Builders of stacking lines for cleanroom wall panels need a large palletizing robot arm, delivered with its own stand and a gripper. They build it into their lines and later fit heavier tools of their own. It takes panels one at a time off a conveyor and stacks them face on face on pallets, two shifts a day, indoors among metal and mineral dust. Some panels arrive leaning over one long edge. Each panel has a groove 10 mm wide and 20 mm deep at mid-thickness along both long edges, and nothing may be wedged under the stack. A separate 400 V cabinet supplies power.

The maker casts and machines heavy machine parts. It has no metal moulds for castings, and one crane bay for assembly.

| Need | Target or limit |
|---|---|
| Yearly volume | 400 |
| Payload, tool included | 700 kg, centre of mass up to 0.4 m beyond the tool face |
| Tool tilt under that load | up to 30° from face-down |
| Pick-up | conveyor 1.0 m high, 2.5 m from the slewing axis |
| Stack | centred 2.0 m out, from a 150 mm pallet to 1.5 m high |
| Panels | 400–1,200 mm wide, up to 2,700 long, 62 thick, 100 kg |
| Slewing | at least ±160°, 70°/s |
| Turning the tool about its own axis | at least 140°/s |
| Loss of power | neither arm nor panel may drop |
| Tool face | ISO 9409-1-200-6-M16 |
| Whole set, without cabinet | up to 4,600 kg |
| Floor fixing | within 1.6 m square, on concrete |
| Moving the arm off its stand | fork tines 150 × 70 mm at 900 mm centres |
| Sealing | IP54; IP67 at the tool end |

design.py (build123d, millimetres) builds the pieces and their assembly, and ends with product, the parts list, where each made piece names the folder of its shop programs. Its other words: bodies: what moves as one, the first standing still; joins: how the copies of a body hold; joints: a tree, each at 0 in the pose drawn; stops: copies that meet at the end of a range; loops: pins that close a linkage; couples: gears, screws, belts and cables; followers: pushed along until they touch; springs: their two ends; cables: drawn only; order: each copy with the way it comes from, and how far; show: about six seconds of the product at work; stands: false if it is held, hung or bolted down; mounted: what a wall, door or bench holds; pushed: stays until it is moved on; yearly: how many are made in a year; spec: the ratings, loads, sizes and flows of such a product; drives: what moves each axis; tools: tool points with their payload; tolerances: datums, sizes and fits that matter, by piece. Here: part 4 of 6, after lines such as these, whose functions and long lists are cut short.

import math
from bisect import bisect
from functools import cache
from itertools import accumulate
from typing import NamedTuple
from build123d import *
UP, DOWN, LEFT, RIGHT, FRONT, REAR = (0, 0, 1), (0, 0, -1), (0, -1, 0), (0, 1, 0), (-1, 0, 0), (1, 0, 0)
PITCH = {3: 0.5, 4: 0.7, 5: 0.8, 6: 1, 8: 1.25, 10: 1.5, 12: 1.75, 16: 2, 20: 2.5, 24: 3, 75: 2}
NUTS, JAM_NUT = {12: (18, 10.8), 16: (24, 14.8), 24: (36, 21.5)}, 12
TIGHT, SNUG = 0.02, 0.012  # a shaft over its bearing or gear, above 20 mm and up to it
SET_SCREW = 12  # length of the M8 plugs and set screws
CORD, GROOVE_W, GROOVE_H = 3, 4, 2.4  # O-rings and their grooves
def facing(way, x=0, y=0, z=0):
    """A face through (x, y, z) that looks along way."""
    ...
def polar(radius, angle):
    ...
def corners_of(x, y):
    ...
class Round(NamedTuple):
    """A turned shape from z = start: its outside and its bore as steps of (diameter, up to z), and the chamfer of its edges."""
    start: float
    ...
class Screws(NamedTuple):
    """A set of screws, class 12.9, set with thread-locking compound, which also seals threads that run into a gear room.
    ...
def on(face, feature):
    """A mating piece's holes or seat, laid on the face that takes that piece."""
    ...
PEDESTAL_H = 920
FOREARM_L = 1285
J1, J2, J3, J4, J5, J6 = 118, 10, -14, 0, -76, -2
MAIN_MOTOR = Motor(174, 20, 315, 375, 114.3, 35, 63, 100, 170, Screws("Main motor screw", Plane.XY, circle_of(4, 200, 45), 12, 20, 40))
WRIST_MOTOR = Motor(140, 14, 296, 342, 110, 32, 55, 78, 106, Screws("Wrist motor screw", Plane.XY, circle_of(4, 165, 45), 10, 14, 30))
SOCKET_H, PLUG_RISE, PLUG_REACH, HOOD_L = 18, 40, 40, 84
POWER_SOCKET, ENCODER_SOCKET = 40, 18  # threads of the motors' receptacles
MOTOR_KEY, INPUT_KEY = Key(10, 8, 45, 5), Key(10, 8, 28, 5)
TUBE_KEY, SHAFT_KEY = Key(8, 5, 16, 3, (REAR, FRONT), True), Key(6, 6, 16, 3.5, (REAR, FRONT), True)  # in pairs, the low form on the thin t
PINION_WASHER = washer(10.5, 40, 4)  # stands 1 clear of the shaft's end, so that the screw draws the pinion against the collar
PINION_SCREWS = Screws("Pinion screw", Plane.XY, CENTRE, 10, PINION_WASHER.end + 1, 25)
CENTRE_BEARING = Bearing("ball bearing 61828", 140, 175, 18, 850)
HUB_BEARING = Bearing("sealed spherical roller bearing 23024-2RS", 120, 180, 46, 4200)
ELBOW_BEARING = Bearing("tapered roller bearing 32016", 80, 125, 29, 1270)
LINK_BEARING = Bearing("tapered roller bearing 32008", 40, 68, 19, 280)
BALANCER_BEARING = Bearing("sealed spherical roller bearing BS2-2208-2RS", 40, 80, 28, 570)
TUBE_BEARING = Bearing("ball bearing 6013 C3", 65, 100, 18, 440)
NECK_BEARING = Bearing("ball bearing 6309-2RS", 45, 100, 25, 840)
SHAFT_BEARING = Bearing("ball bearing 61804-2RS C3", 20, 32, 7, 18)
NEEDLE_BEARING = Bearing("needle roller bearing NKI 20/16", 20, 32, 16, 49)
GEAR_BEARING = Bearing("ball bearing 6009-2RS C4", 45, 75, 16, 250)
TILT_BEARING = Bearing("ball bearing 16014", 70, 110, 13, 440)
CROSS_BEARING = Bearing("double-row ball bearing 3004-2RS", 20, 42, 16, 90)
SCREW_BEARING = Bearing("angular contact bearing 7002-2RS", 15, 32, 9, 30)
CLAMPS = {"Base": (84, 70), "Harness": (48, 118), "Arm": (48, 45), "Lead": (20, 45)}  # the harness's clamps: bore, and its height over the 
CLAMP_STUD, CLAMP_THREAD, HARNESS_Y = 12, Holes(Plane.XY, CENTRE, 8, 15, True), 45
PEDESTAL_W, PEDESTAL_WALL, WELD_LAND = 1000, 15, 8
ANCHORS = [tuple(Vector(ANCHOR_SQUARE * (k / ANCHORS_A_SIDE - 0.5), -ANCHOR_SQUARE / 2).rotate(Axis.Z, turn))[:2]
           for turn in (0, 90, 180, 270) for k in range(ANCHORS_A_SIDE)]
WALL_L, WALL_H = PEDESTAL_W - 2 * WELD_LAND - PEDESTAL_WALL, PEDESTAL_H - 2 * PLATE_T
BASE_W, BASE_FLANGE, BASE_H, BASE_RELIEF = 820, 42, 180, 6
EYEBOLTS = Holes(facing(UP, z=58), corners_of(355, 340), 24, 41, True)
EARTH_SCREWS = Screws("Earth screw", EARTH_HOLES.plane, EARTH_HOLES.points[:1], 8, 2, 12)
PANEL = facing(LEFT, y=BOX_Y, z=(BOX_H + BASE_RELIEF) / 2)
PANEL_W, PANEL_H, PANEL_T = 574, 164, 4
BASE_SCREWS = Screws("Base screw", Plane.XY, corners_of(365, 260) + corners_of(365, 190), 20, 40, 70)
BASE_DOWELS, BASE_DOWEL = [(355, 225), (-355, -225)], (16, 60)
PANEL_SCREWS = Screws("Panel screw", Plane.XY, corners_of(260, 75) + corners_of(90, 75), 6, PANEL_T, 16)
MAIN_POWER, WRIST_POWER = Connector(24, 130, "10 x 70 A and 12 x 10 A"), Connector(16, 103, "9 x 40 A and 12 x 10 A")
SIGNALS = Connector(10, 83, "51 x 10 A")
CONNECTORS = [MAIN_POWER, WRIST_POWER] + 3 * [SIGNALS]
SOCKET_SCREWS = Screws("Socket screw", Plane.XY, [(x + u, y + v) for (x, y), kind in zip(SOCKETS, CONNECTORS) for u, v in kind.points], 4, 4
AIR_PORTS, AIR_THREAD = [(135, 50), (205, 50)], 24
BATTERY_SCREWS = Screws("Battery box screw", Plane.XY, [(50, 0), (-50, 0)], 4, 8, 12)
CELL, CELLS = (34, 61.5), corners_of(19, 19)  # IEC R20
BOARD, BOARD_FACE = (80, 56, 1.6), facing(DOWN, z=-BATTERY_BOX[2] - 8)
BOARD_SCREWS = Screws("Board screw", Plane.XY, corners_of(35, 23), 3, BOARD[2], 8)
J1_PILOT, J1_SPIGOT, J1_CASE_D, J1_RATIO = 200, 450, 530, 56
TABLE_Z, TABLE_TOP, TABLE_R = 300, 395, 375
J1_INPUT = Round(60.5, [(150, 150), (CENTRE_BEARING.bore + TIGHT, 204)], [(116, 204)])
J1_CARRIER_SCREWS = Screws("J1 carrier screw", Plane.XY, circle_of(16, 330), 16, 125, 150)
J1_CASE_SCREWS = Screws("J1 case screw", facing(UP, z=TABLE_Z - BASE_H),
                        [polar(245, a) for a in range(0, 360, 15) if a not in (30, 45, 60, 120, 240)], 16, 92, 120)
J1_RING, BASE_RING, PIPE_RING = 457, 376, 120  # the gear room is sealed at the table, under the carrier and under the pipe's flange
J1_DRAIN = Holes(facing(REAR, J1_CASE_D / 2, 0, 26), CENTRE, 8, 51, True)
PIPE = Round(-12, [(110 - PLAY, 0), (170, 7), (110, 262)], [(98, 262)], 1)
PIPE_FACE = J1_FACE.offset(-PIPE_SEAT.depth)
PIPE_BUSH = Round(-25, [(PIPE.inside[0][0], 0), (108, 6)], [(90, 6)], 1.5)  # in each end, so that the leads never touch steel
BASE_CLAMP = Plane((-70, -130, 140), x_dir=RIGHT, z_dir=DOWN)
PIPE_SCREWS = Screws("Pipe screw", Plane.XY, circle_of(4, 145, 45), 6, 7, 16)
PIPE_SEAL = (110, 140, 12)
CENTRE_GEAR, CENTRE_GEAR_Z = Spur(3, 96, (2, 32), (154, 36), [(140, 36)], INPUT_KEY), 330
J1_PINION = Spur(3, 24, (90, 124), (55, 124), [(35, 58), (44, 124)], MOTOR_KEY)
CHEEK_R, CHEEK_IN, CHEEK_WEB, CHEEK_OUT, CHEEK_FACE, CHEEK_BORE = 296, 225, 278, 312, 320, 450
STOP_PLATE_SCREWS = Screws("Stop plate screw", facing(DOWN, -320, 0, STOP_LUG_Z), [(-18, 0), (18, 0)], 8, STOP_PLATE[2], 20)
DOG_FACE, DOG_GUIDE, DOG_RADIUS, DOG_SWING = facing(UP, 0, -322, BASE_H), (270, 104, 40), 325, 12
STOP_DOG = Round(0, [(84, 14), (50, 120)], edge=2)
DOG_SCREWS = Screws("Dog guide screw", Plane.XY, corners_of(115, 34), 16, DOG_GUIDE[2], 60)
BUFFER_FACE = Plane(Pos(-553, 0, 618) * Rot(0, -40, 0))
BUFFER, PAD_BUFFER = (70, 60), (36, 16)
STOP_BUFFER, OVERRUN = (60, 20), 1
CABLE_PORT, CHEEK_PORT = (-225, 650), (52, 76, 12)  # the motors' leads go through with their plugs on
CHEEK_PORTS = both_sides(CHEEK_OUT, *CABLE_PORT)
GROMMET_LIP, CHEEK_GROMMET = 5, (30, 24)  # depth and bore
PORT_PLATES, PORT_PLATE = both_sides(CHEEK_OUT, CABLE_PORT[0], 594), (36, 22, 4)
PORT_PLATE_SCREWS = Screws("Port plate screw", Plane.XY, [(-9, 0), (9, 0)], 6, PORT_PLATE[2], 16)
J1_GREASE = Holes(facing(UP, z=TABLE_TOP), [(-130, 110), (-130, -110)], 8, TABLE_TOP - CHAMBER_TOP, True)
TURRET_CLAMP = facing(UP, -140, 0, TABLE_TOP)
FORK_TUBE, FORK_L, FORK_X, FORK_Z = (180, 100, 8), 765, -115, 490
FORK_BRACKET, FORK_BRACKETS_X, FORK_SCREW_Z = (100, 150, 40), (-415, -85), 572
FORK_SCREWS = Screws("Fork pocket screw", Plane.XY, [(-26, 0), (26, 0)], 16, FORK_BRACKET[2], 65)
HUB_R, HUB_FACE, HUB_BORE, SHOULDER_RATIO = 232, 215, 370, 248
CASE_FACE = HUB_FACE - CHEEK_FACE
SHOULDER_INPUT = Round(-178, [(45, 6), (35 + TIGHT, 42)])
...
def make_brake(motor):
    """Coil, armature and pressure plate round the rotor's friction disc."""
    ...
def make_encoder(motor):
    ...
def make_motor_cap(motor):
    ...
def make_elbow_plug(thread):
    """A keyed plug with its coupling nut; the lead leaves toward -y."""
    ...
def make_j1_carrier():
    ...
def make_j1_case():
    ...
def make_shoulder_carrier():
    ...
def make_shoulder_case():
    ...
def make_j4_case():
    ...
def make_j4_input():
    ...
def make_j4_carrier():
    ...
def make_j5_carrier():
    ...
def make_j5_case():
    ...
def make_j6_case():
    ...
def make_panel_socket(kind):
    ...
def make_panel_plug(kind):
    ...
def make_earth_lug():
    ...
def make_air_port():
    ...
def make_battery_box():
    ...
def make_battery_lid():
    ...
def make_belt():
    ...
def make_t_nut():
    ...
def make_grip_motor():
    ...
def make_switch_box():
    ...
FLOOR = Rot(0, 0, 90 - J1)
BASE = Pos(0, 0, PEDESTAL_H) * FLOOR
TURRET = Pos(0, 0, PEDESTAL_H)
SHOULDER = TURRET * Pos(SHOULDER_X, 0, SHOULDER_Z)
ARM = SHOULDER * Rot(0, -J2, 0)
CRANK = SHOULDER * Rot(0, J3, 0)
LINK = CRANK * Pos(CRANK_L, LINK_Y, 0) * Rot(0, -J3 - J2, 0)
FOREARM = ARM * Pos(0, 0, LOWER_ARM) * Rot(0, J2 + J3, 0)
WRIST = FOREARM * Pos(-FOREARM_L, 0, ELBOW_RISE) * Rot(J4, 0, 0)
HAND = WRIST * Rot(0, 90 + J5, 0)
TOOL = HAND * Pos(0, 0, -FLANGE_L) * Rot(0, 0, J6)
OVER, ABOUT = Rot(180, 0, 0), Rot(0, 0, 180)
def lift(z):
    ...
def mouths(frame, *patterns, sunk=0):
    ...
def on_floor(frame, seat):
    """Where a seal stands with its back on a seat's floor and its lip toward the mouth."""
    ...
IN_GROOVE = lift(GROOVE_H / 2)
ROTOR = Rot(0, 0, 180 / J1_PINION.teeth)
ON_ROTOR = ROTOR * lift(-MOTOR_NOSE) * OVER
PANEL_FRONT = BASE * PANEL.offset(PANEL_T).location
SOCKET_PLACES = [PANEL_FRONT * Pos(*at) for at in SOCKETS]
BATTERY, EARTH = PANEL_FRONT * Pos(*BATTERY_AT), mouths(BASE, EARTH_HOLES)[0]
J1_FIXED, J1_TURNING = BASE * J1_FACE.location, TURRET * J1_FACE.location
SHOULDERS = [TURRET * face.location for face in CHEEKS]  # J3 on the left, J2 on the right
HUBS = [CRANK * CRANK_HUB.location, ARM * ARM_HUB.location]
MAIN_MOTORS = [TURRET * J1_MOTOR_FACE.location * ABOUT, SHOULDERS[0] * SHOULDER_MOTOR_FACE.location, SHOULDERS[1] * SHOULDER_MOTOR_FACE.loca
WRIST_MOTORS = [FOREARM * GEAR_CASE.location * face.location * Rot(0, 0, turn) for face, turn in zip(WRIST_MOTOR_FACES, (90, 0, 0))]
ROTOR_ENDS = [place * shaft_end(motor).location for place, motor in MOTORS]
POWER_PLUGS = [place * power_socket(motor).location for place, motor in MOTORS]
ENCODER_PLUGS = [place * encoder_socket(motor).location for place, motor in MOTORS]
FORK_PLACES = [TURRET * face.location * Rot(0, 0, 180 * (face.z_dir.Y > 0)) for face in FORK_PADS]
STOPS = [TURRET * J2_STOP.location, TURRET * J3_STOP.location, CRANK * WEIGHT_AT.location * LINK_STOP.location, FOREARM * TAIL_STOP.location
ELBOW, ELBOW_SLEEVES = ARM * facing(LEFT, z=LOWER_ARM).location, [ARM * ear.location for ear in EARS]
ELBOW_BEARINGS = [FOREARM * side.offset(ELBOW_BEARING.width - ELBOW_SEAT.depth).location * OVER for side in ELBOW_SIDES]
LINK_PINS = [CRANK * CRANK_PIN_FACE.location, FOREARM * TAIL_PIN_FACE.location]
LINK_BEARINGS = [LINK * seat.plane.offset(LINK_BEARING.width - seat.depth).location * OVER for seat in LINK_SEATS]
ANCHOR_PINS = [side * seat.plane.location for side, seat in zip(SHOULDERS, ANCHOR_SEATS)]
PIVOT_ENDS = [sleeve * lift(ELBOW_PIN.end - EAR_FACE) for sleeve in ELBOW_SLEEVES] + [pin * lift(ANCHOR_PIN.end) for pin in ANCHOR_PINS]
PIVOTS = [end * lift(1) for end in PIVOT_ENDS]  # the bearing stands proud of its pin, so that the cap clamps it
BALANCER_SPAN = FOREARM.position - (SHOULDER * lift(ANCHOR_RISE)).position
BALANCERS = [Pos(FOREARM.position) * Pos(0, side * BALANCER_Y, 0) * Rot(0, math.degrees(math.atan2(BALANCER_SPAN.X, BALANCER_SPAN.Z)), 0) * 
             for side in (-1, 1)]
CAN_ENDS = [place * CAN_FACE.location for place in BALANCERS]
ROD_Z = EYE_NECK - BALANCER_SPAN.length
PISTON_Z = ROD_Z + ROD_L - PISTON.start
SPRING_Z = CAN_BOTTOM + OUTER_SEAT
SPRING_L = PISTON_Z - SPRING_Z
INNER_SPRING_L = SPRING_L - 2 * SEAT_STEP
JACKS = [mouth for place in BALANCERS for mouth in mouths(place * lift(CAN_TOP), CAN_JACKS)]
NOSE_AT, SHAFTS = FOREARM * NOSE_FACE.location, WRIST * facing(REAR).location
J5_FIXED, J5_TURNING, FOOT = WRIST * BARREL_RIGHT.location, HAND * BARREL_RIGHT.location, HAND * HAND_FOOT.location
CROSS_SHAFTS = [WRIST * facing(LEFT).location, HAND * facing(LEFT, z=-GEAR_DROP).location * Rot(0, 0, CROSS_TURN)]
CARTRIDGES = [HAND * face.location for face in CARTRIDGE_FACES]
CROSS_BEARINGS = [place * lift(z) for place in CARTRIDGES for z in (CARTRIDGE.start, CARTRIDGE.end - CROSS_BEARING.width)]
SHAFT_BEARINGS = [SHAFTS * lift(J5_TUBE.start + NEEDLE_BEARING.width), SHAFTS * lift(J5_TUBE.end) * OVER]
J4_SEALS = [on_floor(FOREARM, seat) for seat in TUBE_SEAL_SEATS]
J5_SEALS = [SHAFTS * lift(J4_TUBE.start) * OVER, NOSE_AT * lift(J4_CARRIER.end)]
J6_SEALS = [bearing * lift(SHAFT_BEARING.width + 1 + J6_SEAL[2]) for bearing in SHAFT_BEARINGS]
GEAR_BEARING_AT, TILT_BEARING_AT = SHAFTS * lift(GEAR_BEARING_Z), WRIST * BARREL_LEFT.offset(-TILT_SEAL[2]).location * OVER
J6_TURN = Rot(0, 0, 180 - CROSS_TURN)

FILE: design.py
LARGE_BEVELS = [SHAFTS, WRIST * facing(RIGHT).location * ABOUT]
SMALL_BEVELS = [SHAFTS, *CROSS_SHAFTS, HAND * facing(DOWN, z=-GEAR_DROP).location * J6_TURN]
TUBE_KEYS = [shaft * face.location for shaft, hub, keys in zip([SHAFTS, *LARGE_BEVELS], (TUBE_BEARING, LARGE_MITRE, LARGE_MITRE), (J4_KEYS, J5_KEYS, J5_KEYS[:1]))
             for z in keys for face in key_faces(hub.bore, TUBE_KEY, z)]
SHAFT_KEYS = [shaft * face.location for shaft, keys in zip(SMALL_BEVELS, (J6_KEYS, CROSS_KEYS, CROSS_KEYS, J6_KEYS[:1]))
              for z in keys for face in key_faces(SMALL_MITRE.bore, SHAFT_KEY, z)]
# Every gear room has an inlet and an outlet.
GREASE_PORTS = {"J1": mouths(TURRET, J1_GREASE) + mouths(J1_TURNING, J1_DRAIN, sunk=1),
                **{f"{room} {n}": mouths(frame, holes, sunk=1) for room, frames, holes in (("shoulder", SHOULDERS, SHOULDER_GREASE), ("can", CAN_ENDS, CAN_GREASE),
                                                                                           ("bush", CAN_ENDS, BUSH_GREASE)) for n, frame in enumerate(frames, 1)},
                "elbow": mouths(FOREARM, ELBOW_GREASE, sunk=3),
                "bulkhead": mouths(FOREARM, BULKHEAD_HOLES),
                "nose wall": mouths(FOREARM, NOSE_WALL_HOLES),
                "gear case": mouths(FOREARM, GEAR_CASE_GREASE, sunk=4) + mouths(FOREARM * GEAR_CASE.location, GEAR_CASE_DRAIN),
                "J4": mouths(NOSE_AT, *J4_GREASE, sunk=1),
                "J5": mouths(WRIST, *WRIST_GREASE, sunk=1),
                "side gears": mouths(HAND * COVER_FACE.location, SIDE_GREASE),
                "J6": mouths(HAND, FOOT_GREASE, sunk=2) + mouths(FOOT, J6_DRAIN, sunk=1)}

QUARTERS = corners_of(1, 1)  # the gripper's rear right, front right, front left and rear left
TRUSSES = [TOOL * Plane((x * TRUSS_X, 0, 0), x_dir=(0, y, 0), z_dir=UP).location for x, y in QUARTERS]
STRAPS = [TOOL * Plane((x * SPINE[0] / 2, y * node[0], node[1]), x_dir=(0, y * polar(1, turn)[0], polar(1, turn)[1]), z_dir=(x, 0, 0)).location for x, y in QUARTERS
          for node, turn in (((BEAM_Y, BEAM_Z), -BRACE_SLOPE), ((STRUT_Y, STRUT_NODE), -90), ((CORNER_Y, CORNER_NODE), 180 - BRACE_SLOPE))]
FRAME_JOINTS = ([truss * facing(DOWN, y, 0, CHORD_Z + BAR / 2).location for truss in TRUSSES for y in (POST_Y, STRUT_Y)]
                + [truss * facing(REAR, CHORD_END, 0, CHORD_Z).location for truss in TRUSSES]
                + [TOOL * facing((x, 0, 0), x * RAIL_END, y * CORNER_Y, z).location for x, y in QUARTERS for z in RAILS_Z])
BLOCKS = [TOOL * Plane((x * TRUSS_X, y * GUIDE_Y, CHORD_Z), x_dir=(0, y, 0), z_dir=(x, 0, 0)).location for x, y in QUARTERS]
SLIDES = [TOOL * Plane((0, y * GUIDE_Y, CHORD_Z), x_dir=(0, y, 0), z_dir=(y, 0, 0)).location for y in (1, -1)]
SLIDE_SHIMS = [place for n, slide in enumerate(SLIDES) for frame, kind in ((BLOCKS[2 * n], BLOCK_SCREWS), (BLOCKS[2 * n + 1], BLOCK_SCREWS), (slide, STAY_SCREWS))
               for place in mouths(frame, kind.tapped)]
CARRIAGES = [TOOL * Rot(0, 0, 90 - 90 * x) * facing(REAR, JAW_X, x * y * GUIDE_Y, CHORD_Z).location for x, y in QUARTERS]
BUSH_SLEEVES = [carriage * Pos(*at, (CARRIAGE[2] - SLEEVE_L) / 2) for carriage in CARRIAGES for at in GUIDES]
JAWS = [TOOL * Rot(0, 0, turn) * facing(LEFT, JAW_X + JAW_OFFSET, 0, CHORD_Z - CARRIAGE_DROP - BAR / 2).location for turn in (0, 180)]
# Both lead screws lie with their right-hand half at the belt, so that each jaw has two nuts of one hand.
PULLEYS = [TOOL * Plane((0, y * GUIDE_Y, CHORD_Z), x_dir=(0, y, 0), z_dir=FRONT).location for y in (1, -1)]
SCREW_KEYS = [end * face.location for end in (*PULLEYS, SLIDES[0]) for face in key_faces(SCREW_BEARING.bore, SCREW_KEY, SCREW_KEY_Z)]
TOOL_PLUGS = [FOREARM * TOOL_OUTLET.plane.location * Rot(0, 0, -35), TOOL * SWITCH_BOX_FACE.location * BOX_SOCKET.location * Rot(0, 0, 90)]


def make_belt_guard():
    length, width, depth, sheet = BELT_GUARD
    with BuildPart() as guard:
        with BuildSketch(Plane.YZ):
            with Locations((-GUARD_RISE, sheet - depth)):
                RectangleRounded(width, 2 * depth, 2 * sheet)
                RectangleRounded(width - 2 * sheet, 2 * (depth - sheet), sheet, mode=Mode.SUBTRACT)
                Rectangle(width, depth, align=(Align.CENTER, Align.MAX), mode=Mode.SUBTRACT)
        extrude(amount=length / 2, both=True)
        drill(GUARD_SCREWS.through._replace(plane=facing(UP, z=sheet), depth=sheet))
    return guard.part


def each(piece, places):
    return [place * piece for place in places]


if __name__ == "__main__":
    assembly = Compound(children=[
        FLOOR * make_floor_plate(),  # Floor plate-1
        *each(make_anchor(), [FLOOR * Pos(*at) for at in ANCHORS]),  # Anchor
        *each(make_pedestal_wall(), [FLOOR * Rot(0, 0, turn) * facing(LEFT, PEDESTAL_WALL / 2, (PEDESTAL_WALL - WALL_L) / 2, PEDESTAL_H / 2).location for turn in (0, 90, 180, 270)]),  # Pedestal wall
        BASE * make_pedestal_top(),  # Pedestal top-1
        BASE * make_base(),  # Base-1
        *screws(BASE_SCREWS, BASE),  # Base screw
        *each(make_dowel(*BASE_DOWEL), [BASE * Pos(*at, -BASE_DOWEL[1] / 2) for at in BASE_DOWELS]),  # Base dowel
        *each(make_eyebolt(), mouths(BASE, EYEBOLTS)),  # Eyebolt
        BASE * BASE_CLAMP.location * make_clamp(*CLAMPS["Base"]),  # Base clamp-1
        EARTH * make_earth_lug(),  # Earth lug-1
        *screws(EARTH_SCREWS, BASE),  # Earth screw
        BASE * PANEL.location * make_connector_panel(),  # Connector panel-1
        *screws(PANEL_SCREWS, BASE * PANEL.location),  # Panel screw
        SOCKET_PLACES[0] * make_panel_socket(MAIN_POWER),  # Main power socket-1
        SOCKET_PLACES[1] * make_panel_socket(WRIST_POWER),  # Wrist power socket-1
        *each(make_panel_socket(SIGNALS), SOCKET_PLACES[2:]),  # Panel socket
        *screws(SOCKET_SCREWS, PANEL_FRONT),  # Socket screw
        SOCKET_PLACES[0] * lift(28) * make_panel_plug(MAIN_POWER),  # Main power plug-1
        SOCKET_PLACES[1] * lift(28) * make_panel_plug(WRIST_POWER),  # Wrist power plug-1
        SOCKET_PLACES[2] * lift(28) * make_panel_plug(SIGNALS),  # Panel plug-1
        *each(make_air_port(), [PANEL_FRONT * Pos(*at) for at in AIR_PORTS] + mouths(FOREARM, AIR_OUTLETS)),  # Air port
        *each(make_nut(16), [PANEL_FRONT * Pos(*at, -PANEL_T) * OVER for at in AIR_PORTS]),  # Air port nut
        BATTERY * make_battery_box(),  # Battery box-1
        *each(turned(Round(0, [CELL])), [BATTERY * Pos(*at, 4 - CELL[1]) for at in CELLS]),  # Cell
        BATTERY * make_battery_lid(),  # Battery lid-1
        *screws(BATTERY_SCREWS, BATTERY),  # Battery box screw
        BATTERY * BOARD_FACE.location * make_backup_board(),  # Backup board-1
        *screws(BOARD_SCREWS, BATTERY * BOARD_FACE.location),  # Board screw

        BASE * PIPE_FACE.location * OVER * IN_GROOVE * make_o_ring(PIPE_RING),  # Pipe O-ring-1
        BASE * PIPE_FACE.location * make_cable_pipe(),  # Cable pipe-1
        *each(turned(PIPE_BUSH), [BASE * PIPE_FACE.location * end for end in (lift(PIPE.start) * OVER, lift(PIPE.end))]),  # Pipe bush
        *screws(PIPE_SCREWS, BASE * PIPE_FACE.location),  # Pipe screw
        J1_FIXED * IN_GROOVE * make_o_ring(BASE_RING),  # Base O-ring-1
        J1_FIXED * make_j1_carrier(),  # J1 reducer carrier-1
        J1_TURNING * make_j1_case(),  # J1 reducer case-1
        J1_TURNING * keyed_shaft(J1_INPUT, INPUT_KEY, [168], Mode.ADD),  # J1 reducer input-1
        *screws(J1_CARRIER_SCREWS, J1_FIXED),  # J1 carrier screw
        TURRET * lift(TABLE_Z) * OVER * IN_GROOVE * make_o_ring(J1_RING),  # J1 O-ring-1
        TURRET * lift(CENTRE_GEAR_Z) * make_spur(CENTRE_GEAR),  # Centre gear-1
        TURRET * lift(CENTRE_GEAR_Z + CENTRE_GEAR.hub[1]) * make_inner_ring(CENTRE_BEARING),  # Centre bearing inner-1
        TURRET * lift(CENTRE_GEAR_Z + CENTRE_GEAR.hub[1]) * make_outer_ring(CENTRE_BEARING),  # Centre bearing outer-1
        TURRET * lift(399) * make_seal(*PIPE_SEAL),  # Pipe seal-1
        TURRET * make_turret(),  # Turret-1
        *screws(J1_CASE_SCREWS, J1_TURNING),  # J1 case screw
        MAIN_MOTORS[0] * ON_ROTOR * make_spur(J1_PINION),  # J1 pinion-1
        TURRET * STOP_PLATE_SCREWS.plane.location * make_stop_plate(),  # Stop plate-1
        *screws(STOP_PLATE_SCREWS, TURRET),  # Stop plate screw
        BASE * Rot(0, 0, DOG_SWING) * Pos(0, -DOG_RADIUS, BASE_H) * turned(STOP_DOG),  # Stop dog-1
        BASE * DOG_FACE.location * make_dog_guide(),  # Dog guide-1
        *screws(DOG_SCREWS, BASE * DOG_FACE.location),  # Dog guide screw
        TURRET * BUFFER_FACE.location * make_buffer(*BUFFER),  # Shoulder buffer-1
        *each(make_fork_bracket(), FORK_PLACES),  # Fork bracket
        *each(make_fork_pocket(), [TURRET * Pos(FORK_X, side * (CHEEK_FACE + FORK_BRACKET[2] + FORK_TUBE[0] / 2), FORK_Z) for side in (-1, 1)]),  # Fork pocket
        *screws(FORK_SCREWS, *FORK_PLACES),  # Fork pocket screw

        *each(make_stator(MAIN_MOTOR), MAIN_MOTORS),  # Main motor stator
        *each(make_rotor(MAIN_MOTOR), [place * ROTOR for place in MAIN_MOTORS]),  # Main motor rotor
        *each(make_brake(MAIN_MOTOR), MAIN_MOTORS),  # Main motor brake
        *each(make_encoder(MAIN_MOTOR), MAIN_MOTORS),  # Main motor encoder
        *each(make_motor_cap(MAIN_MOTOR), MAIN_MOTORS),  # Main motor cap
        *each(make_o_ring(motor_ring(MAIN_MOTOR)), [place * IN_GROOVE for place in MAIN_MOTORS]),  # Main motor O-ring
        *screws(MAIN_MOTOR.screws, *MAIN_MOTORS),  # Main motor screw
        *each(make_stator(WRIST_MOTOR), WRIST_MOTORS),  # Wrist motor stator
        *each(make_rotor(WRIST_MOTOR), [place * ROTOR for place in WRIST_MOTORS]),  # Wrist motor rotor
        *each(make_brake(WRIST_MOTOR), WRIST_MOTORS),  # Wrist motor brake
        *each(make_encoder(WRIST_MOTOR), WRIST_MOTORS),  # Wrist motor encoder
        *each(make_motor_cap(WRIST_MOTOR), WRIST_MOTORS),  # Wrist motor cap
        *each(make_o_ring(motor_ring(WRIST_MOTOR)), [place * IN_GROOVE for place in WRIST_MOTORS]),  # Wrist motor O-ring
        *screws(WRIST_MOTOR.screws, *WRIST_MOTORS),  # Wrist motor screw
        *under_heads(PINION_WASHER, PINION_SCREWS.places(*ROTOR_ENDS)),  # Pinion washer
        *screws(PINION_SCREWS, *ROTOR_ENDS),  # Pinion screw
        *each(make_elbow_plug(POWER_SOCKET), POWER_PLUGS),  # Power plug
        *each(make_elbow_plug(ENCODER_SOCKET), ENCODER_PLUGS),  # Encoder plug

        ARM * make_lower_arm(),  # Lower arm-1
        *each(make_clamp(*CLAMPS["Harness"]), [TURRET * TURRET_CLAMP.location, ARM * EAR_CLAMP.location]),  # Harness clamp
        ARM * ARM_CLAMP.location * make_clamp(*CLAMPS["Arm"]),  # Arm clamp-1
        CRANK * make_crank(),  # Crank-1
        *each(make_buffer(*PAD_BUFFER), [CRANK * holes.plane.location for holes in PAD_THREADS]),  # Crank buffer
        SHOULDER * facing(LEFT, y=-TRUNNION_COLLAR).location * make_inner_ring(HUB_BEARING),  # Hub bearing inner-1
        SHOULDER * facing(LEFT, y=-TRUNNION_COLLAR).location * make_outer_ring(HUB_BEARING),  # Hub bearing outer-1
        *each(make_shoulder_carrier(), SHOULDERS),  # Shoulder reducer carrier
        *each(make_shoulder_case(), [hub * lift(-CASE_FACE) for hub in HUBS]),  # Shoulder reducer case
        *each(keyed_shaft(SHOULDER_INPUT, INPUT_KEY, [24], Mode.ADD), SHOULDERS),  # Shoulder reducer input
        *each(make_o_ring(CASE_RING), [hub * IN_GROOVE for hub in HUBS]),  # Shoulder case O-ring
        *each(make_o_ring(CARRIER_RING), [side * OVER * IN_GROOVE for side in SHOULDERS]),  # Shoulder carrier O-ring

        *screws(SHOULDER_CASE_SCREWS, *HUBS),  # Shoulder case screw
        *each(make_spur(SHOULDER_GEAR), [side * lift(6) for side in SHOULDERS]),  # Shoulder gear
        *each(make_spur(SHOULDER_PINION), [place * ON_ROTOR for place in MAIN_MOTORS[1:]]),  # Shoulder pinion
        *each(make_shoulder_plate(), SHOULDERS),  # Shoulder plate
        *screws(SHOULDER_CARRIER_SCREWS, *SHOULDERS),  # Shoulder carrier screw
        *screws(RING_SCREWS, *SHOULDERS),  # Ring screw
        *each(make_cheek_grommet(), [TURRET * port.location for port in CHEEK_PORTS]),  # Cheek grommet
        *each(make_port_plate(), [TURRET * face.location for face in PORT_PLATES]),  # Port plate
        *screws(PORT_PLATE_SCREWS, *(TURRET * face.location for face in PORT_PLATES)),  # Port plate screw
        CRANK * WEIGHT_AT.location * make_counterweight(),  # Counterweight-1
        *screws(WEIGHT_SCREWS, CRANK * WEIGHT_AT.location),  # Counterweight screw
        *each(make_buffer(*STOP_BUFFER), STOPS),  # Stop buffer
        LINK * make_link(),  # Link-1
        *each(make_inner_ring(LINK_BEARING), LINK_BEARINGS),  # Link bearing inner
        *each(make_outer_ring(LINK_BEARING), LINK_BEARINGS),  # Link bearing outer
        *each(turned(LINK_SPACER), LINK_PINS),  # Link spacer
        *each(make_seal(*LINK_SEAL), [LINK * seat.plane.location for seat in LINK_SEATS]),  # Link seal
        *each(make_link_pin(), LINK_PINS),  # Link pin
        *screws(LINK_PIN_SCREWS, *LINK_PINS),  # Link pin screw
        *each(turned(LINK_CAP), [pin * LINK_CAP_FACE.location for pin in LINK_PINS]),  # Link cap
        *screws(LINK_CAP_SCREWS, *LINK_PINS),  # Link cap screw

        ELBOW * make_elbow_pin(),  # Elbow pin-1
        ELBOW * turned(ELBOW_SPACER),  # Elbow spacer-1
        *each(make_elbow_sleeve(), ELBOW_SLEEVES),  # Elbow sleeve
        *each(make_elbow_nut(), [sleeve * lift(ELBOW_SLEEVE.end) for sleeve in ELBOW_SLEEVES]),  # Elbow nut
        *each(turned(ELBOW_SHIM), ELBOW_SLEEVES),  # Elbow shim
        *screws(ELBOW_PIN_SCREWS, *ELBOW_SLEEVES),  # Elbow pin screw
        *each(make_anchor_pin(), ANCHOR_PINS),  # Balancer pin
        *screws(ANCHOR_PIN_SCREWS, *ANCHOR_PINS),  # Balancer pin screw
        *each(turned(BOSS_PLUG), [side * seat.plane.location for side, seat in zip(SHOULDERS, ANCHOR_SEATS[::-1])]),  # Boss plug
        *each(make_can(), CAN_ENDS),  # Balancer can
        *each(make_can_lid(), [place * lift(CAN_TOP) for place in BALANCERS]),  # Can lid
        *each(make_can_lug(), [place * facing(LEFT).location for place in BALANCERS]),  # Can lug
        *each(make_set_screw(CAN_JACKS.d, JACK_L), [jack * lift(JACK_PROUD) for jack in JACKS]),  # Jack screw
        *each(make_nut(CAN_JACKS.d), JACKS),  # Jack nut
        *each(make_can_liner(), [place * lift(SPRING_Z) * Rot(0, 0, 90) for place in BALANCERS]),  # Can liner
        *each(make_can_end(), CAN_ENDS),  # Can end
        *screws(CAN_SCREWS, *CAN_ENDS),  # Can screw
        *each(turned(GUIDE_BUSH, BUSH_GREASE), CAN_ENDS),  # Guide bush
        *each(make_seal(*ROD_WIPER), [end * lift(GUIDE_BUSH.end) for end in CAN_ENDS]),  # Rod wiper
        *each(make_rod(), [place * lift(ROD_Z) for place in BALANCERS]),  # Balancer rod
        *each(turned(PISTON), [place * lift(PISTON_Z) for place in BALANCERS]),  # Spring plate
        *each(make_nut(24), [place * lift(PISTON_Z + NUT_SEAT) for place in BALANCERS]),  # Rod nut
        *each(make_nut(24, thin=True), [place * lift(PISTON_Z + NUT_SEAT + NUTS[24][1]) for place in BALANCERS]),  # Jam nut
        *each(make_spring(OUTER_SPRING, SPRING_L), [place * lift(SPRING_Z) for place in BALANCERS]),  # Balancer spring
        *each(make_spring(INNER_SPRING, INNER_SPRING_L), [place * lift(SPRING_Z + SEAT_STEP) for place in BALANCERS]),  # Inner spring
        *each(make_rod_eye(), [place * facing(LEFT, z=-BALANCER_SPAN.length).location for place in BALANCERS]),  # Rod eye
        *each(turned(ROD_PIN), [place * facing(LEFT, z=ROD_Z + ROD_PIN_Z).location for place in BALANCERS]),  # Eye pin
        *each(make_inner_ring(BALANCER_BEARING), [pivot * OVER for pivot in PIVOTS]),  # Balancer bearing inner
        *each(make_outer_ring(BALANCER_BEARING), [pivot * OVER for pivot in PIVOTS]),  # Balancer bearing outer
        *each(make_circlip(), PIVOTS),  # Circlip
        *each(turned(PIVOT_CAP), PIVOTS),  # Pivot cap
        *screws(PIVOT_CAP_SCREWS, *PIVOT_ENDS),  # Pivot cap screw

        FOREARM * make_forearm(),  # Forearm-1
        *each(make_inner_ring(ELBOW_BEARING), ELBOW_BEARINGS),  # Elbow bearing inner
        *each(make_outer_ring(ELBOW_BEARING), ELBOW_BEARINGS),  # Elbow bearing outer
        *each(make_seal(*SPACER_SEAL), [on_floor(FOREARM, on(side, SPACER_SEAL_SEAT)) for side in ELBOW_SIDES]),  # Spacer seal
        *each(make_seal(*ELBOW_SEAL), [FOREARM * side.offset(-1 - ELBOW_SEAL[2]).location * OVER for side in ELBOW_SIDES]),  # Elbow seal
        FOREARM * facing(REAR, FOREARM_ROWS[-1][0], *FOREARM_PORT).location * make_grommet(FOREARM_PORT_D, 18, 36),  # Forearm grommet-1
        FOREARM * TOOL_OUTLET.plane.location * turned(TOOL_SOCKET),  # Tool socket-1
        *each(make_elbow_plug(TOOL_THREAD), TOOL_PLUGS),  # Tool plug
        FOREARM * GEAR_CASE.location * make_wrist_plate(),  # Wrist motor plate-1
        *each(make_dowel(*DOWEL), [FOREARM * GEAR_CASE.location * Pos(*at, -DOWEL[1] / 2) for at in DOWELS]),  # Plate dowel
        *screws(WRIST_PLATE_SCREWS, FOREARM * GEAR_CASE.location),  # Wrist plate screw
        WRIST_MOTORS[0] * ON_ROTOR * make_spur(J4_PINION),  # J4 pinion-1
        WRIST_MOTORS[1] * ON_ROTOR * make_spur(J5_PINION),  # J5 pinion-1
        WRIST_MOTORS[2] * ON_ROTOR * make_spur(J6_PINION),  # J6 pinion-1
        SHAFTS * lift(FOREARM_L + J4_GEAR_X) * make_spur(J4_GEAR),  # J4 gear-1
        SHAFTS * lift(FOREARM_L + J5_GEAR_X) * make_spur(J5_GEAR),  # J5 gear-1
        SHAFTS * lift(FOREARM_L + J6_GEAR_X) * make_spur(J6_GEAR),  # J6 gear-1
        SHAFTS * keyed_shaft(J4_TUBE, TUBE_KEY, J4_KEYS),  # J4 drive tube-1
        SHAFTS * keyed_shaft(J5_TUBE, TUBE_KEY, J5_KEYS, holes=STEADY_FEED),  # J5 drive tube-1
        SHAFTS * keyed_shaft(J6_SHAFT, SHAFT_KEY, J6_KEYS, holes=BEVEL_SCREWS.tapped),  # J6 drive shaft-1
        SHAFTS * turned(STEADY_BUSH),  # Steady bush-1
        *each(make_seal(*J4_SEAL), J4_SEALS),  # J4 tube seal
        *each(make_seal(*J5_SEAL), J5_SEALS),  # J5 tube seal
        *each(make_seal(*J6_SEAL), J6_SEALS),  # J6 shaft seal
        *each(make_key(TUBE_KEY), TUBE_KEYS),  # Tube key
        *each(make_key(SHAFT_KEY), SHAFT_KEYS),  # Shaft key
        FOREARM * BULKHEAD.location * OVER * make_inner_ring(TUBE_BEARING),  # Tube bearing inner-1
        FOREARM * BULKHEAD.location * OVER * make_outer_ring(TUBE_BEARING),  # Tube bearing outer-1
        *each(make_inner_ring(SHAFT_BEARING), SHAFT_BEARINGS),  # Shaft bearing inner
        *each(make_outer_ring(SHAFT_BEARING), SHAFT_BEARINGS),  # Shaft bearing outer
        SHAFTS * lift(J5_TUBE.start) * make_inner_ring(NEEDLE_BEARING),  # Needle bearing inner-1
        SHAFTS * lift(J5_TUBE.start) * make_outer_ring(NEEDLE_BEARING),  # Needle bearing outer-1
        GEAR_BEARING_AT * make_inner_ring(GEAR_BEARING),  # Gear bearing inner-1
        GEAR_BEARING_AT * make_outer_ring(GEAR_BEARING),  # Gear bearing outer-1
        NOSE_AT * make_j4_case(),  # J4 reducer case-1
        NOSE_AT * make_j4_carrier(),  # J4 reducer carrier-1
        WRIST * NECK_FACE.location * IN_GROOVE * make_o_ring(NECK_RING),  # Neck O-ring-1
        NOSE_AT * make_j4_input(),  # J4 reducer input-1
        *screws(J4_CASE_SCREWS, NOSE_AT),  # J4 case screw
        *each(make_o_ring(WRIST_RING), [NOSE_AT * IN_GROOVE, HAND * RING_SEAT.plane.location * IN_GROOVE]),  # Wrist O-ring

        WRIST * make_wrist_body(),  # Wrist body-1
        *screws(NECK_SCREWS, WRIST),  # Neck screw
        SHAFTS * turned(NECK_SLEEVE),  # Neck sleeve-1
        SHAFTS * lift(NECK_SLEEVE.start) * OVER * make_inner_ring(NECK_BEARING),  # Neck bearing inner-1
        SHAFTS * lift(NECK_SLEEVE.start) * OVER * make_outer_ring(NECK_BEARING),  # Neck bearing outer-1
        SHAFTS * lift(NECK_SLEEVE.start) * turned(TUBE_WASHER),  # Tube washer-1
        *each(turned(TUBE_SHIM), [place * lift(LARGE_MITRE.hub[-1][1]) for place in LARGE_BEVELS] + [GEAR_BEARING_AT * lift(GEAR_BEARING.width)]),  # Tube shim
        *each(make_mitre(LARGE_MITRE), LARGE_BEVELS),  # Large bevel gear
        *each(turned(SHAFT_WASHER), [SHAFTS * lift(J5_TUBE.start) * OVER, SHAFTS * lift(J5_TUBE.end)]),  # Shaft washer
        *each(turned(BEVEL_SHIM), [place * lift(SMALL_MITRE.hub[-1][1]) for place in SMALL_BEVELS]),  # Bevel shim
        *each(make_mitre(SMALL_MITRE), SMALL_BEVELS),  # Small bevel gear
        *under_heads(BEVEL_WASHER, BEVEL_SCREWS.places(*SMALL_BEVELS)),  # Bevel washer
        *screws(BEVEL_SCREWS, *SMALL_BEVELS),  # Bevel screw
        J5_FIXED * make_j5_carrier(),  # J5 reducer carrier-1
        J5_FIXED * IN_GROOVE * make_o_ring(BARREL_RING),  # Barrel O-ring-1
        J5_TURNING * make_j5_case(),  # J5 reducer case-1
        J5_FIXED * ABOUT * keyed_shaft(J5_INPUT, TUBE_KEY, [J5_KEYS[0] - BARREL_RIGHT.origin.Y]),  # J5 reducer input-1
        *screws(J5_CARRIER_SCREWS, J5_FIXED),  # J5 carrier screw
        *screws(J5_CASE_SCREWS, J5_TURNING),  # J5 case screw
        J5_TURNING * DOME_FACE.location * OVER * IN_GROOVE * make_o_ring(DOME_RING),  # Dome O-ring-1
        J5_TURNING * DOME_FACE.location * make_dome(),  # Dome cover-1
        *screws(DOME_SCREWS, J5_TURNING * DOME_FACE.location),  # Dome screw
        WRIST * BARREL_LEFT.location * make_seal(*TILT_SEAL),  # Tilt seal-1
        TILT_BEARING_AT * make_inner_ring(TILT_BEARING),  # Tilt bearing inner-1
        TILT_BEARING_AT * make_outer_ring(TILT_BEARING),  # Tilt bearing outer-1
        HAND * make_tilting_housing(),  # Tilting housing-1
        HAND * LEAD_CLAMP.location * make_clamp(*CLAMPS["Lead"]),  # Lead clamp-1
        *each(make_bearing_cartridge(), CARTRIDGES),  # Bearing cartridge
        *each(make_o_ring(CARTRIDGE_RING), [place * lift(CARTRIDGE_RING_Z) for place in CARTRIDGES]),  # Cartridge O-ring
        *screws(CARTRIDGE_SCREWS, *CARTRIDGES),  # Cartridge screw
        *each(keyed_shaft(CROSS_SHAFT, SHAFT_KEY, CROSS_KEYS, holes=BEVEL_SCREWS.tapped), CROSS_SHAFTS),  # Cross shaft
        *each(make_inner_ring(CROSS_BEARING), CROSS_BEARINGS),  # Cross bearing inner
        *each(make_outer_ring(CROSS_BEARING), CROSS_BEARINGS),  # Cross bearing outer
        *each(make_spur(SIDE_GEAR), [shaft * lift(SIDE_GEAR_Y) for shaft in CROSS_SHAFTS]),  # Side gear
        HAND * COVER_FACE.location * make_side_cover(),  # Side cover-1
        *screws(SIDE_COVER_SCREWS, HAND * COVER_FACE.location),  # Side cover screw
        FOOT * make_j6_case(),  # J6 reducer case-1
        FOOT * Rot(0, 0, -J6) * turned(J6_CARRIER, J6_OUTPUT_THREADS, J6_DOWEL_HOLE),  # J6 reducer carrier-1
        FOOT * J6_TURN * keyed_shaft(J6_INPUT, SHAFT_KEY, [J6_INPUT.start + J6_KEYS[0] - J6_SHAFT.start], holes=J6_INPUT_THREAD),  # J6 reducer input-1
        FOOT * IN_GROOVE * make_o_ring(J6_RING),  # J6 O-ring-1
        *screws(J6_CASE_SCREWS, FOOT),  # J6 case screw
        TOOL * Pos(*CARRIER_DOWEL_AT, FLANGE_T - J6_DOWEL_HOLE.depth) * make_dowel(*DOWEL),  # Carrier dowel-1
        TOOL * make_tool_flange(),  # Tool flange-1
        *screws(FLANGE_SCREWS, TOOL),  # Flange screw
        *each(make_set_screw(), sum(GREASE_PORTS.values(), [])),  # Grease plug

        TOOL * make_adapter(),  # Gripper adapter-1
        TOOL * Pos(*FLANGE_DOWEL_AT[0], -FLANGE_DOWEL[1] / 2) * make_dowel(*FLANGE_DOWEL),  # Flange dowel-1
        TOOL * make_spine_plate(),  # Spine plate-1
        *each(make_dowel(*FLANGE_DOWEL), [TOOL * Pos(*at, SPINE_Z) for at in SPINE_DOWELS]),  # Spine dowel
        *screws(TOOL_SCREWS, TOOL),  # Tool screw
        *each(make_bar(TOP_BEAM), [TOOL * facing(REAR, 0, y, BEAM_Z).location for y in (BEAM_Y, -BEAM_Y)]),  # Top beam
        *screws(BEAM_SCREWS, TOOL),  # Beam screw
        *each(make_bar(POST), [truss * Pos(POST_Y, 0, CHORD_Z + BAR / 2) for truss in TRUSSES]),  # Truss post
        *screws(POST_SCREWS, TOOL),  # Post screw
        *each(make_bar(STRUT), [truss * Pos(STRUT_Y, 0, CHORD_Z + BAR / 2) for truss in TRUSSES]),  # Truss strut
        *each(make_bar(CHORD), [TOOL * facing(LEFT, x, 0, CHORD_Z).location for x in (TRUSS_X, -TRUSS_X)]),  # Truss chord
        *each(make_bar(CORNER_POST), [truss * Pos(CORNER_Y, 0, 0) for truss in TRUSSES]),  # Corner post

        *each(make_bar(BRACE), [truss * Pos(BEAM_Y, 0, BEAM_Z) * Rot(0, 90 + BRACE_SLOPE, 0) for truss in TRUSSES]),  # Truss brace
        *each(make_bar(RAIL), [TOOL * facing(REAR, 0, y, z).location for y in (CORNER_Y, -CORNER_Y) for z in RAILS_Z]),  # Side rail
        *screws(END_SCREWS, *FRAME_JOINTS),  # Frame screw
        *under_heads(FRAME_WASHER, END_SCREWS.places(*FRAME_JOINTS) + STAY_SCREWS.places(*SLIDES)),  # Frame washer
        *each(make_strap(), STRAPS),  # Joining plate
        *screws(STRAP_SCREWS, *STRAPS),  # Strap screw
        *each(make_end_block(), BLOCKS),  # End block
        *screws(BLOCK_SCREWS, *BLOCKS),  # Block screw
        *each(make_stay(), SLIDES),  # Shaft stay
        *screws(STAY_SCREWS, *SLIDES),  # Stay screw
        *each(turned(SLIDE_SHIM), SLIDE_SHIMS),  # Slide shim
        *each(turned(Round(-SPINE[0] / 2, [(GUIDE_D - TIGHT, SPINE[0] / 2)], edge=1)), [slide * Pos(*at) for slide in SLIDES for at in GUIDES]),  # Guide shaft
        *each(make_set_screw(), [place * lift(SET_SCREW + (GUIDE_D - TIGHT - BLOCK[0]) / 2) for block in BLOCKS for place in mouths(block, GUIDE_LOCKS)]),  # Set screw
        *each(make_carriage(), CARRIAGES),  # Carriage
        *each(turned(BUSH_SLEEVE), BUSH_SLEEVES),  # Bush sleeve
        *each(turned(BALL_BUSH), [sleeve * end * lift(SLEEVE_LAND / 2) for sleeve in BUSH_SLEEVES for end in (ABOUT, OVER)]),  # Slide bush
        *each(keyed_shaft(LEAD_SCREW, SCREW_KEY, (-SCREW_KEY_Z, SCREW_KEY_Z)), PULLEYS),  # Lead screw
        *each(make_key(SCREW_KEY), SCREW_KEYS),  # Screw key
        *each(turned(LEAD_NUT), [block * lift(JAW_X - TRUSS_X) for block in BLOCKS]),  # Lead nut
        *each(make_inner_ring(SCREW_BEARING), [block * lift(-BAR / 2) for block in BLOCKS]),  # Screw bearing inner
        *each(make_outer_ring(SCREW_BEARING), [block * lift(-BAR / 2) for block in BLOCKS]),  # Screw bearing outer
        *each(make_bar(JAW), JAWS),  # Jaw bar
        *each(make_ledge(), JAWS),  # Jaw ledge
        *screws(JAW_SCREWS, *CARRIAGES),  # Jaw screw
        *screws(LEDGE_SCREWS, *JAWS),  # Ledge screw
        *each(keyed_hub(PULLEY, SCREW_KEY), PULLEYS),  # Pulley
        TOOL * IDLER_FACE.location * make_t_nut(),  # Idler nut-1
        TOOL * IDLER_FACE.location * turned(IDLER_HUB),  # Idler hub-1
        TOOL * IDLER_FACE.location * turned(IDLER_WHEEL),  # Idler wheel-1
        *screws(IDLER_SCREWS, TOOL),  # Idler screw
        TOOL * facing(FRONT, -737, 0, CHORD_Z).location * make_belt(),  # Belt-1
        *each(turned(SPACER), [place * lift(-GUARD_SCREWS.grip) for place in GUARD_SCREWS.places(TOOL)]),  # Guard spacer
        TOOL * GUARD_SCREWS.plane.offset(SPACER.end).location * make_belt_guard(),  # Belt guard-1
        *screws(GUARD_SCREWS, TOOL),  # Guard screw
        BLOCKS[0] * make_grip_motor(),  # Grip motor case-1
        BLOCKS[0] * lift(BAR / 2) * keyed_hub(HOLLOW_SHAFT, SCREW_KEY),  # Grip motor output-1
        *screws(GRIP_MOTOR_SCREWS, BLOCKS[0]),  # Grip motor screw
        TOOL * SWITCH_BOX_FACE.location * make_switch_box(),  # Switch box-1
        *screws(SWITCH_BOX_SCREWS, TOOL * SWITCH_BOX_FACE.location),  # Switch box screw
    ])


# ---------------------------------------------------------------- the product

YELLOW, BLACK, RED = "#f0c010 paint", "#1c1c1e paint", "#b3121c paint"
IRON, GEAR_STEEL, PIN_STEEL, STEEL = "ductile iron", "case-hardening steel 16MnCr5", "alloy steel 42CrMo4", "mild steel S235"
PLATE_ALLOY, PROFILE_ALLOY, CAST_ALLOY = "aluminium 6061-T6", "aluminium 6063-T6", "aluminium A356"
MADE = [
    (STEEL, RED, ["Floor plate", "Pedestal wall", "Pedestal top", "Spine plate"]),
    (STEEL, BLACK, ["Connector panel", "Fork bracket", "Fork pocket", "Dog guide"]),
    (STEEL, YELLOW, ["Stop plate", "Boss plug", "Port plate"]),
    (STEEL, "zinc steel", ["Joining plate"]),
    ("structural steel S355", YELLOW, ["Balancer can", "Can lid", "Can lug", "Can end", "Rod eye"]),
    ("structural steel S355", "steel", ["Spring plate", "Cable pipe", "Neck sleeve"]),
    (IRON, BLACK, ["Base"]),
    (IRON, YELLOW, ["Turret", "Shoulder plate", "Lower arm", "Crank", "Wrist body", "Tilting housing", "Dome cover"]),
    ("ductile iron GJS-900-8", YELLOW, ["Link"]),  # austempered before its seats are bored
    ("cast iron", YELLOW, ["Counterweight"]),
    (CAST_ALLOY, YELLOW, ["Forearm"]),
    (PLATE_ALLOY, YELLOW, ["Wrist motor plate", "Side cover"]),
    (GEAR_STEEL, "steel", ["Centre gear", "J1 pinion", "Shoulder gear", "Shoulder pinion", "J4 pinion", "J5 pinion", "J6 pinion", "J4 gear", "J5 gear", "J6 gear",
                           "Side gear", "Large bevel gear", "Small bevel gear"]),
    (PIN_STEEL, "blackened steel", ["Elbow pin", "Elbow sleeve", "Link pin", "Stop dog"]),
    (PIN_STEEL, YELLOW, ["Balancer pin"]),
    (PIN_STEEL, "steel", ["J4 drive tube", "J5 drive tube", "J6 drive shaft", "Cross shaft"]),
    ("steel C45", "blackened steel", ["Pivot cap", "Tool flange", "Bush sleeve"]),
    ("steel C45", YELLOW, ["Link cap"]),
    ("steel C45", "steel", ["Bearing cartridge", "Link spacer", "Elbow spacer"]),
    ("steel C45", "chrome", ["Balancer rod"]),
    ("phosphor bronze", "bronze", ["Guide bush", "Steady bush"]),
    ("acetal (POM)", "black plastic", ["Can liner"]),
    ("spring steel", "blackened steel", ["Balancer spring", "Inner spring"]),
    ("FR4", "green plastic", ["Backup board"]),
    (PROFILE_ALLOY, "aluminium", ["Top beam", "Truss post", "Truss strut", "Truss chord", "Corner post", "Truss brace", "Side rail", "Jaw bar", "Jaw ledge"]),
    (PLATE_ALLOY, "aluminium", ["Gripper adapter", "Shaft stay", "Carriage"]),
    (PLATE_ALLOY, "#24384c paint", ["End block"]),
    ("aluminium 5052-H32", "aluminium", ["Belt guard"]),
]
BEARINGS = {"Centre": CENTRE_BEARING, "Hub": HUB_BEARING, "Elbow": ELBOW_BEARING, "Link": LINK_BEARING, "Balancer": BALANCER_BEARING, "Tube": TUBE_BEARING,
            "Neck": NECK_BEARING, "Shaft": SHAFT_BEARING, "Needle": NEEDLE_BEARING, "Gear": GEAR_BEARING, "Tilt": TILT_BEARING, "Cross": CROSS_BEARING, "Screw": SCREW_BEARING}
SCREW_SETS = [kind for kind in list(globals().values()) if isinstance(kind, Screws)] + [MAIN_MOTOR.screws, WRIST_MOTOR.screws]
O_RINGS = {"J1": J1_RING, "Main motor": motor_ring(MAIN_MOTOR), "Wrist motor": motor_ring(WRIST_MOTOR), "Shoulder case": CASE_RING,
           "Shoulder carrier": CARRIER_RING, "Wrist": WRIST_RING, "J6": J6_RING, "Neck": NECK_RING, "Barrel": BARREL_RING, "Dome": DOME_RING,
           "Base": BASE_RING, "Pipe": PIPE_RING, "Cartridge": CARTRIDGE_RING}


def point(frame, *at):
    return [round(v, 4) for v in (frame * Pos(*at)).position]


def way(frame, direction=UP):
    return [round(v, 8) for v in ((frame * Pos(*direction)).position - frame.position).normalized()]


def numbered(name, *numbers):
    return [f"{name}-{n}" for n in numbers]


def first(name, count):
    return numbered(name, *range(1, count + 1))


def named(n, *names):
    return [f"{name}-{n}" for name in names]


def thread(plane, d, pitch, start, end, male=False, at=(0, 0)):
    return {"male": male, "d": d, "pitch": pitch, "from": point(plane.location, *at, start), "to": point(plane.location, *at, end)}


def threads(*patterns):
    return [thread(holes.plane, holes.d, PITCH[holes.d], 0, -holes.depth, at=at) for holes in patterns for at in holes.points]


def bought(name, finish, grams, material="steel", tapped=()):
    return {"bought": name, "finish": finish, "material": material, "grams": grams, **({"threads": tapped} if tapped else {})}


def motor_pieces(prefix, name, motor, grams):
    sockets = [[thread(face, d, 1.5, SOCKET_H, 2, True)] for face, d in ((power_socket(motor), POWER_SOCKET), (encoder_socket(motor), ENCODER_SOCKET))]
    return {f"{prefix} stator": bought(name, BLACK, grams[0], tapped=sockets[0]),
            f"{prefix} rotor": bought(name, "steel", grams[1], tapped=threads(on(shaft_end(motor), PINION_SCREWS.tapped))),
            f"{prefix} brake": bought(name, "zinc steel", grams[2]), f"{prefix} encoder": bought(name, "black plastic", 250, "aluminium"),
            f"{prefix} cap": bought(name, "#d01c2c plastic", 350, "PBT-GF30", sockets[1])}


def reducer_pieces(prefix, name, grams, carrier=(), case=(), shaft=()):
    return {f"{prefix} reducer {part}": bought(name, finish, weight, tapped=threads(*tapped))
            for part, finish, weight, tapped in zip(("carrier", "case", "input"), ("blackened steel", BLACK, "steel"), grams, (carrier, case, shaft))}


def seal_piece(size, grams):
    return bought("radial shaft seal {} x {} x {}".format(*size), "black rubber", grams, "rubber NBR")


def washer_piece(name, shape, grams, finish="steel", material="steel"):
    return bought(f"{name} {shape.inside[0][0]:g} x {shape.outside[0][0]:g} x {shape.end - shape.start:g}", finish, grams, material)


def key_piece(key, grams):
    return bought(f"parallel key DIN 6885 {'B' if key.square else 'A'} {key.width} x {key.height} x {key.length}", "steel", grams)


LEAD_SCREW_SET = "lead screw Tr20x4, right and left hand, with two bronze nuts"
GRIP_MOTOR = "servo gear motor 24 V 150 W, 2.5 N m at 600 rpm, keyed hollow shaft"
IDLER = "toothed idler HTD 5M, 26 teeth, on ball bearings, with stand-off hub for M8"
CONNECTOR = "Han {0.size} B connector set with contact modules for {0.inserts}: bulkhead socket with locking lever, and plug with cable gland"
BATTERY_HOLDER = "panel battery holder for four R20 cells"
PIECES = {
    **{name: {"folder": name.lower().replace(" ", "_"), "material": material, "finish": finish} for material, finish, names in MADE for name in names},
    **{kind.name: {"bought": f"ISO{10642 if kind.countersunk else 4762} M{kind.size}x{kind.length}", "finish": "blackened steel"} for kind in SCREW_SETS},
    **{f"{place} bearing {ring}": bought(f"{b.name}, {b.bore} x {b.outside} x {b.width}", "steel", b.grams / 2) for place, b in BEARINGS.items() for ring in ("inner", "outer")},
    **{f"{place} O-ring": {"bought": f"ORING {ring}x{CORD}", "material": "rubber NBR"} for place, ring in O_RINGS.items()},
    **motor_pieces("Main motor", "AC servo motor 400 V 7 kW, 50 N m at stall, 100 N m peak, 4500 rpm, with 90 V brake of 70 N m, thermal protector and absolute encoder",
                   MAIN_MOTOR, (26000, 10500, 4500)),
    **motor_pieces("Wrist motor", "AC servo motor 400 V 4.5 kW, 24 N m at stall, 50 N m peak, 4000 rpm, with 90 V brake of 30 N m, thermal protector and absolute encoder",
                   WRIST_MOTOR, (14000, 5500, 2500)),
    **reducer_pieces("J1", f"hollow cycloidal reducer of RV-900C size, {J1_RATIO}:1, 8820 N m, with main bearings for 44 kN m of tilt", (130000, 80000, 7000),
                     case=[J1_CASE_SCREWS.tapped, J1_DRAIN]),
    **reducer_pieces("Shoulder", f"cycloidal reducer of RV-900N size, {SHOULDER_RATIO}:1, 12500 N m at a mean 5 rpm, 22500 N m peak, with main bearings", (108000, 40000, 2000),
                     [SHOULDER_CARRIER_SCREWS.tapped]),
    **reducer_pieces("J4", f"hollow cycloidal reducer 3400 N m, {J4_RATIO}:1, with main bearings", (24000, 15000, 1400), [J4_OUTPUT_THREADS], J4_GREASE),
    **reducer_pieces("J5", f"cycloidal reducer 3400 N m, {J5_RATIO}:1, with main bearings", (16500, 9500, 1600), case=[on(DOME_FACE, DOME_SCREWS.tapped)]),
    **reducer_pieces("J6", f"cycloidal reducer 1750 N m, {J6_RATIO}:1, with main bearings", (12500, 10500, 400), [J6_OUTPUT_THREADS], [J6_DRAIN], [J6_INPUT_THREAD]),
    "Power plug": bought("M40 elbow plug, power and brake, 75 A", "#2a2c26 paint", 280, "aluminium", [thread(Plane.XY, POWER_SOCKET, 1.5, 4, SOCKET_H)]),
    "Encoder plug": bought("MIL-C-5015 elbow plug, 10 pins", "#2a2c26 paint", 50, "aluminium", [thread(Plane.XY, ENCODER_SOCKET, 1.5, 4, SOCKET_H)]),
    "Anchor": bought("chemical floor anchor M20 with nut and washer", "zinc steel", 400),
    "Eyebolt": bought("eyebolt DIN 580 M24", "blackened steel", 870, tapped=[thread(Plane.XY, 24, PITCH[24], 0, -36, True)]),
    **{f"{name} {half}": bought(CONNECTOR.format(kind), "#4a4c4e paint", grams * kind.span, "aluminium")
       for name, kind in zip(("Main power", "Wrist power", "Panel"), CONNECTORS) for half, grams in (("socket", 2), ("plug", 3))},
    "Air port": bought("self-closing bulkhead air coupling M16", "brass", 60, "brass", [thread(Plane.XY, 16, PITCH[16], 0, -AIR_THREAD, True)]),
    "Air port nut": {"bought": "ISO4032 M16"},
    "Battery box": bought(BATTERY_HOLDER, "black plastic", 150, "ABS", threads(on(BOARD_FACE, BOARD_SCREWS.tapped))),
    "Battery lid": bought("lid of the " + BATTERY_HOLDER, "black plastic", 45, "ABS"),
    "Cell": bought("alkaline cell LR20, 1.5 V", "steel", 140),
    "Pipe seal": seal_piece(PIPE_SEAL, 90),
    "Elbow seal": seal_piece(ELBOW_SEAL, 70),
    "Spacer seal": seal_piece(SPACER_SEAL, 65),
    "J4 tube seal": seal_piece(J4_SEAL, 35),
    "J5 tube seal": seal_piece(J5_SEAL, 5),
    "J6 shaft seal": seal_piece(J6_SEAL, 2),
    "Link seal": seal_piece(LINK_SEAL, 15),
    "Tilt seal": seal_piece(TILT_SEAL, 55),
    "Rod wiper": bought("rod wiper {} x {} x {}".format(*ROD_WIPER), "black rubber", 10, "rubber NBR"),
    "Shoulder buffer": bought("rubber buffer 70 x 60 with M10 stud", "black rubber", 330, "rubber NR", [thread(Plane.XY, 10, PITCH[10], 0, -14, True)]),
    "Crank buffer": bought("rubber buffer 36 x 16 with M10 stud", "black rubber", 40, "rubber NR", [thread(Plane.XY, 10, PITCH[10], 0, -14, True)]),
    "Stop buffer": bought("polyurethane buffer 60 x 20, 90 Shore A, with M10 stud", "black rubber", 130, "rubber PU", [thread(Plane.XY, 10, PITCH[10], 0, -14, True)]),
    **{f"{place} clamp": bought(f"rubber-lined cable clamp {hole} on an M8 stand-off of {stem}", "zinc steel", 2 * hole + stem,
                                tapped=[thread(Plane.XY, 8, PITCH[8], 0, -CLAMP_STUD, True)])
       for place, (hole, stem) in CLAMPS.items()},
    "Pipe bush": bought("cable bush for a 98 bore", "black plastic", 50, "PA6"),
    "Cheek grommet": bought("split strain-relief grommet {} x {} / {}".format(*CHEEK_PORT[:2], CHEEK_GROMMET[1]), "black rubber", 150, "rubber CR"),
    "Forearm grommet": bought("split strain-relief grommet 70 / 36", "black rubber", 90, "rubber CR"),
    "Tool socket": bought("M23 hybrid receptacle, power and bus, 20 A, with M20 thread", "zinc steel", 60, "brass",
                          [thread(Plane.XY, TOOL_OUTLET.d, PITCH[20], 0, TOOL_SOCKET.start, True), thread(Plane.XY, TOOL_THREAD, 1, SOCKET_H, 3, True)]),
    "Tool plug": bought("M23 hybrid elbow plug, power and bus, 20 A", "#2a2c26 paint", 90, "aluminium", [thread(Plane.XY, TOOL_THREAD, 1, 4, SOCKET_H)]),
    "Rod nut": {"bought": "ISO4032 M24"},
    "Jam nut": bought("thin hexagon nut ISO 4035 M24", "zinc steel", 60, tapped=[thread(Plane.XY, 24, PITCH[24], 0, JAM_NUT)]),
    "Eye pin": bought(f"slotted spring pin ISO 8752 {ROD_PIN_HOLE.d} x {EYE_T}", "blackened steel", 7, "spring steel"),
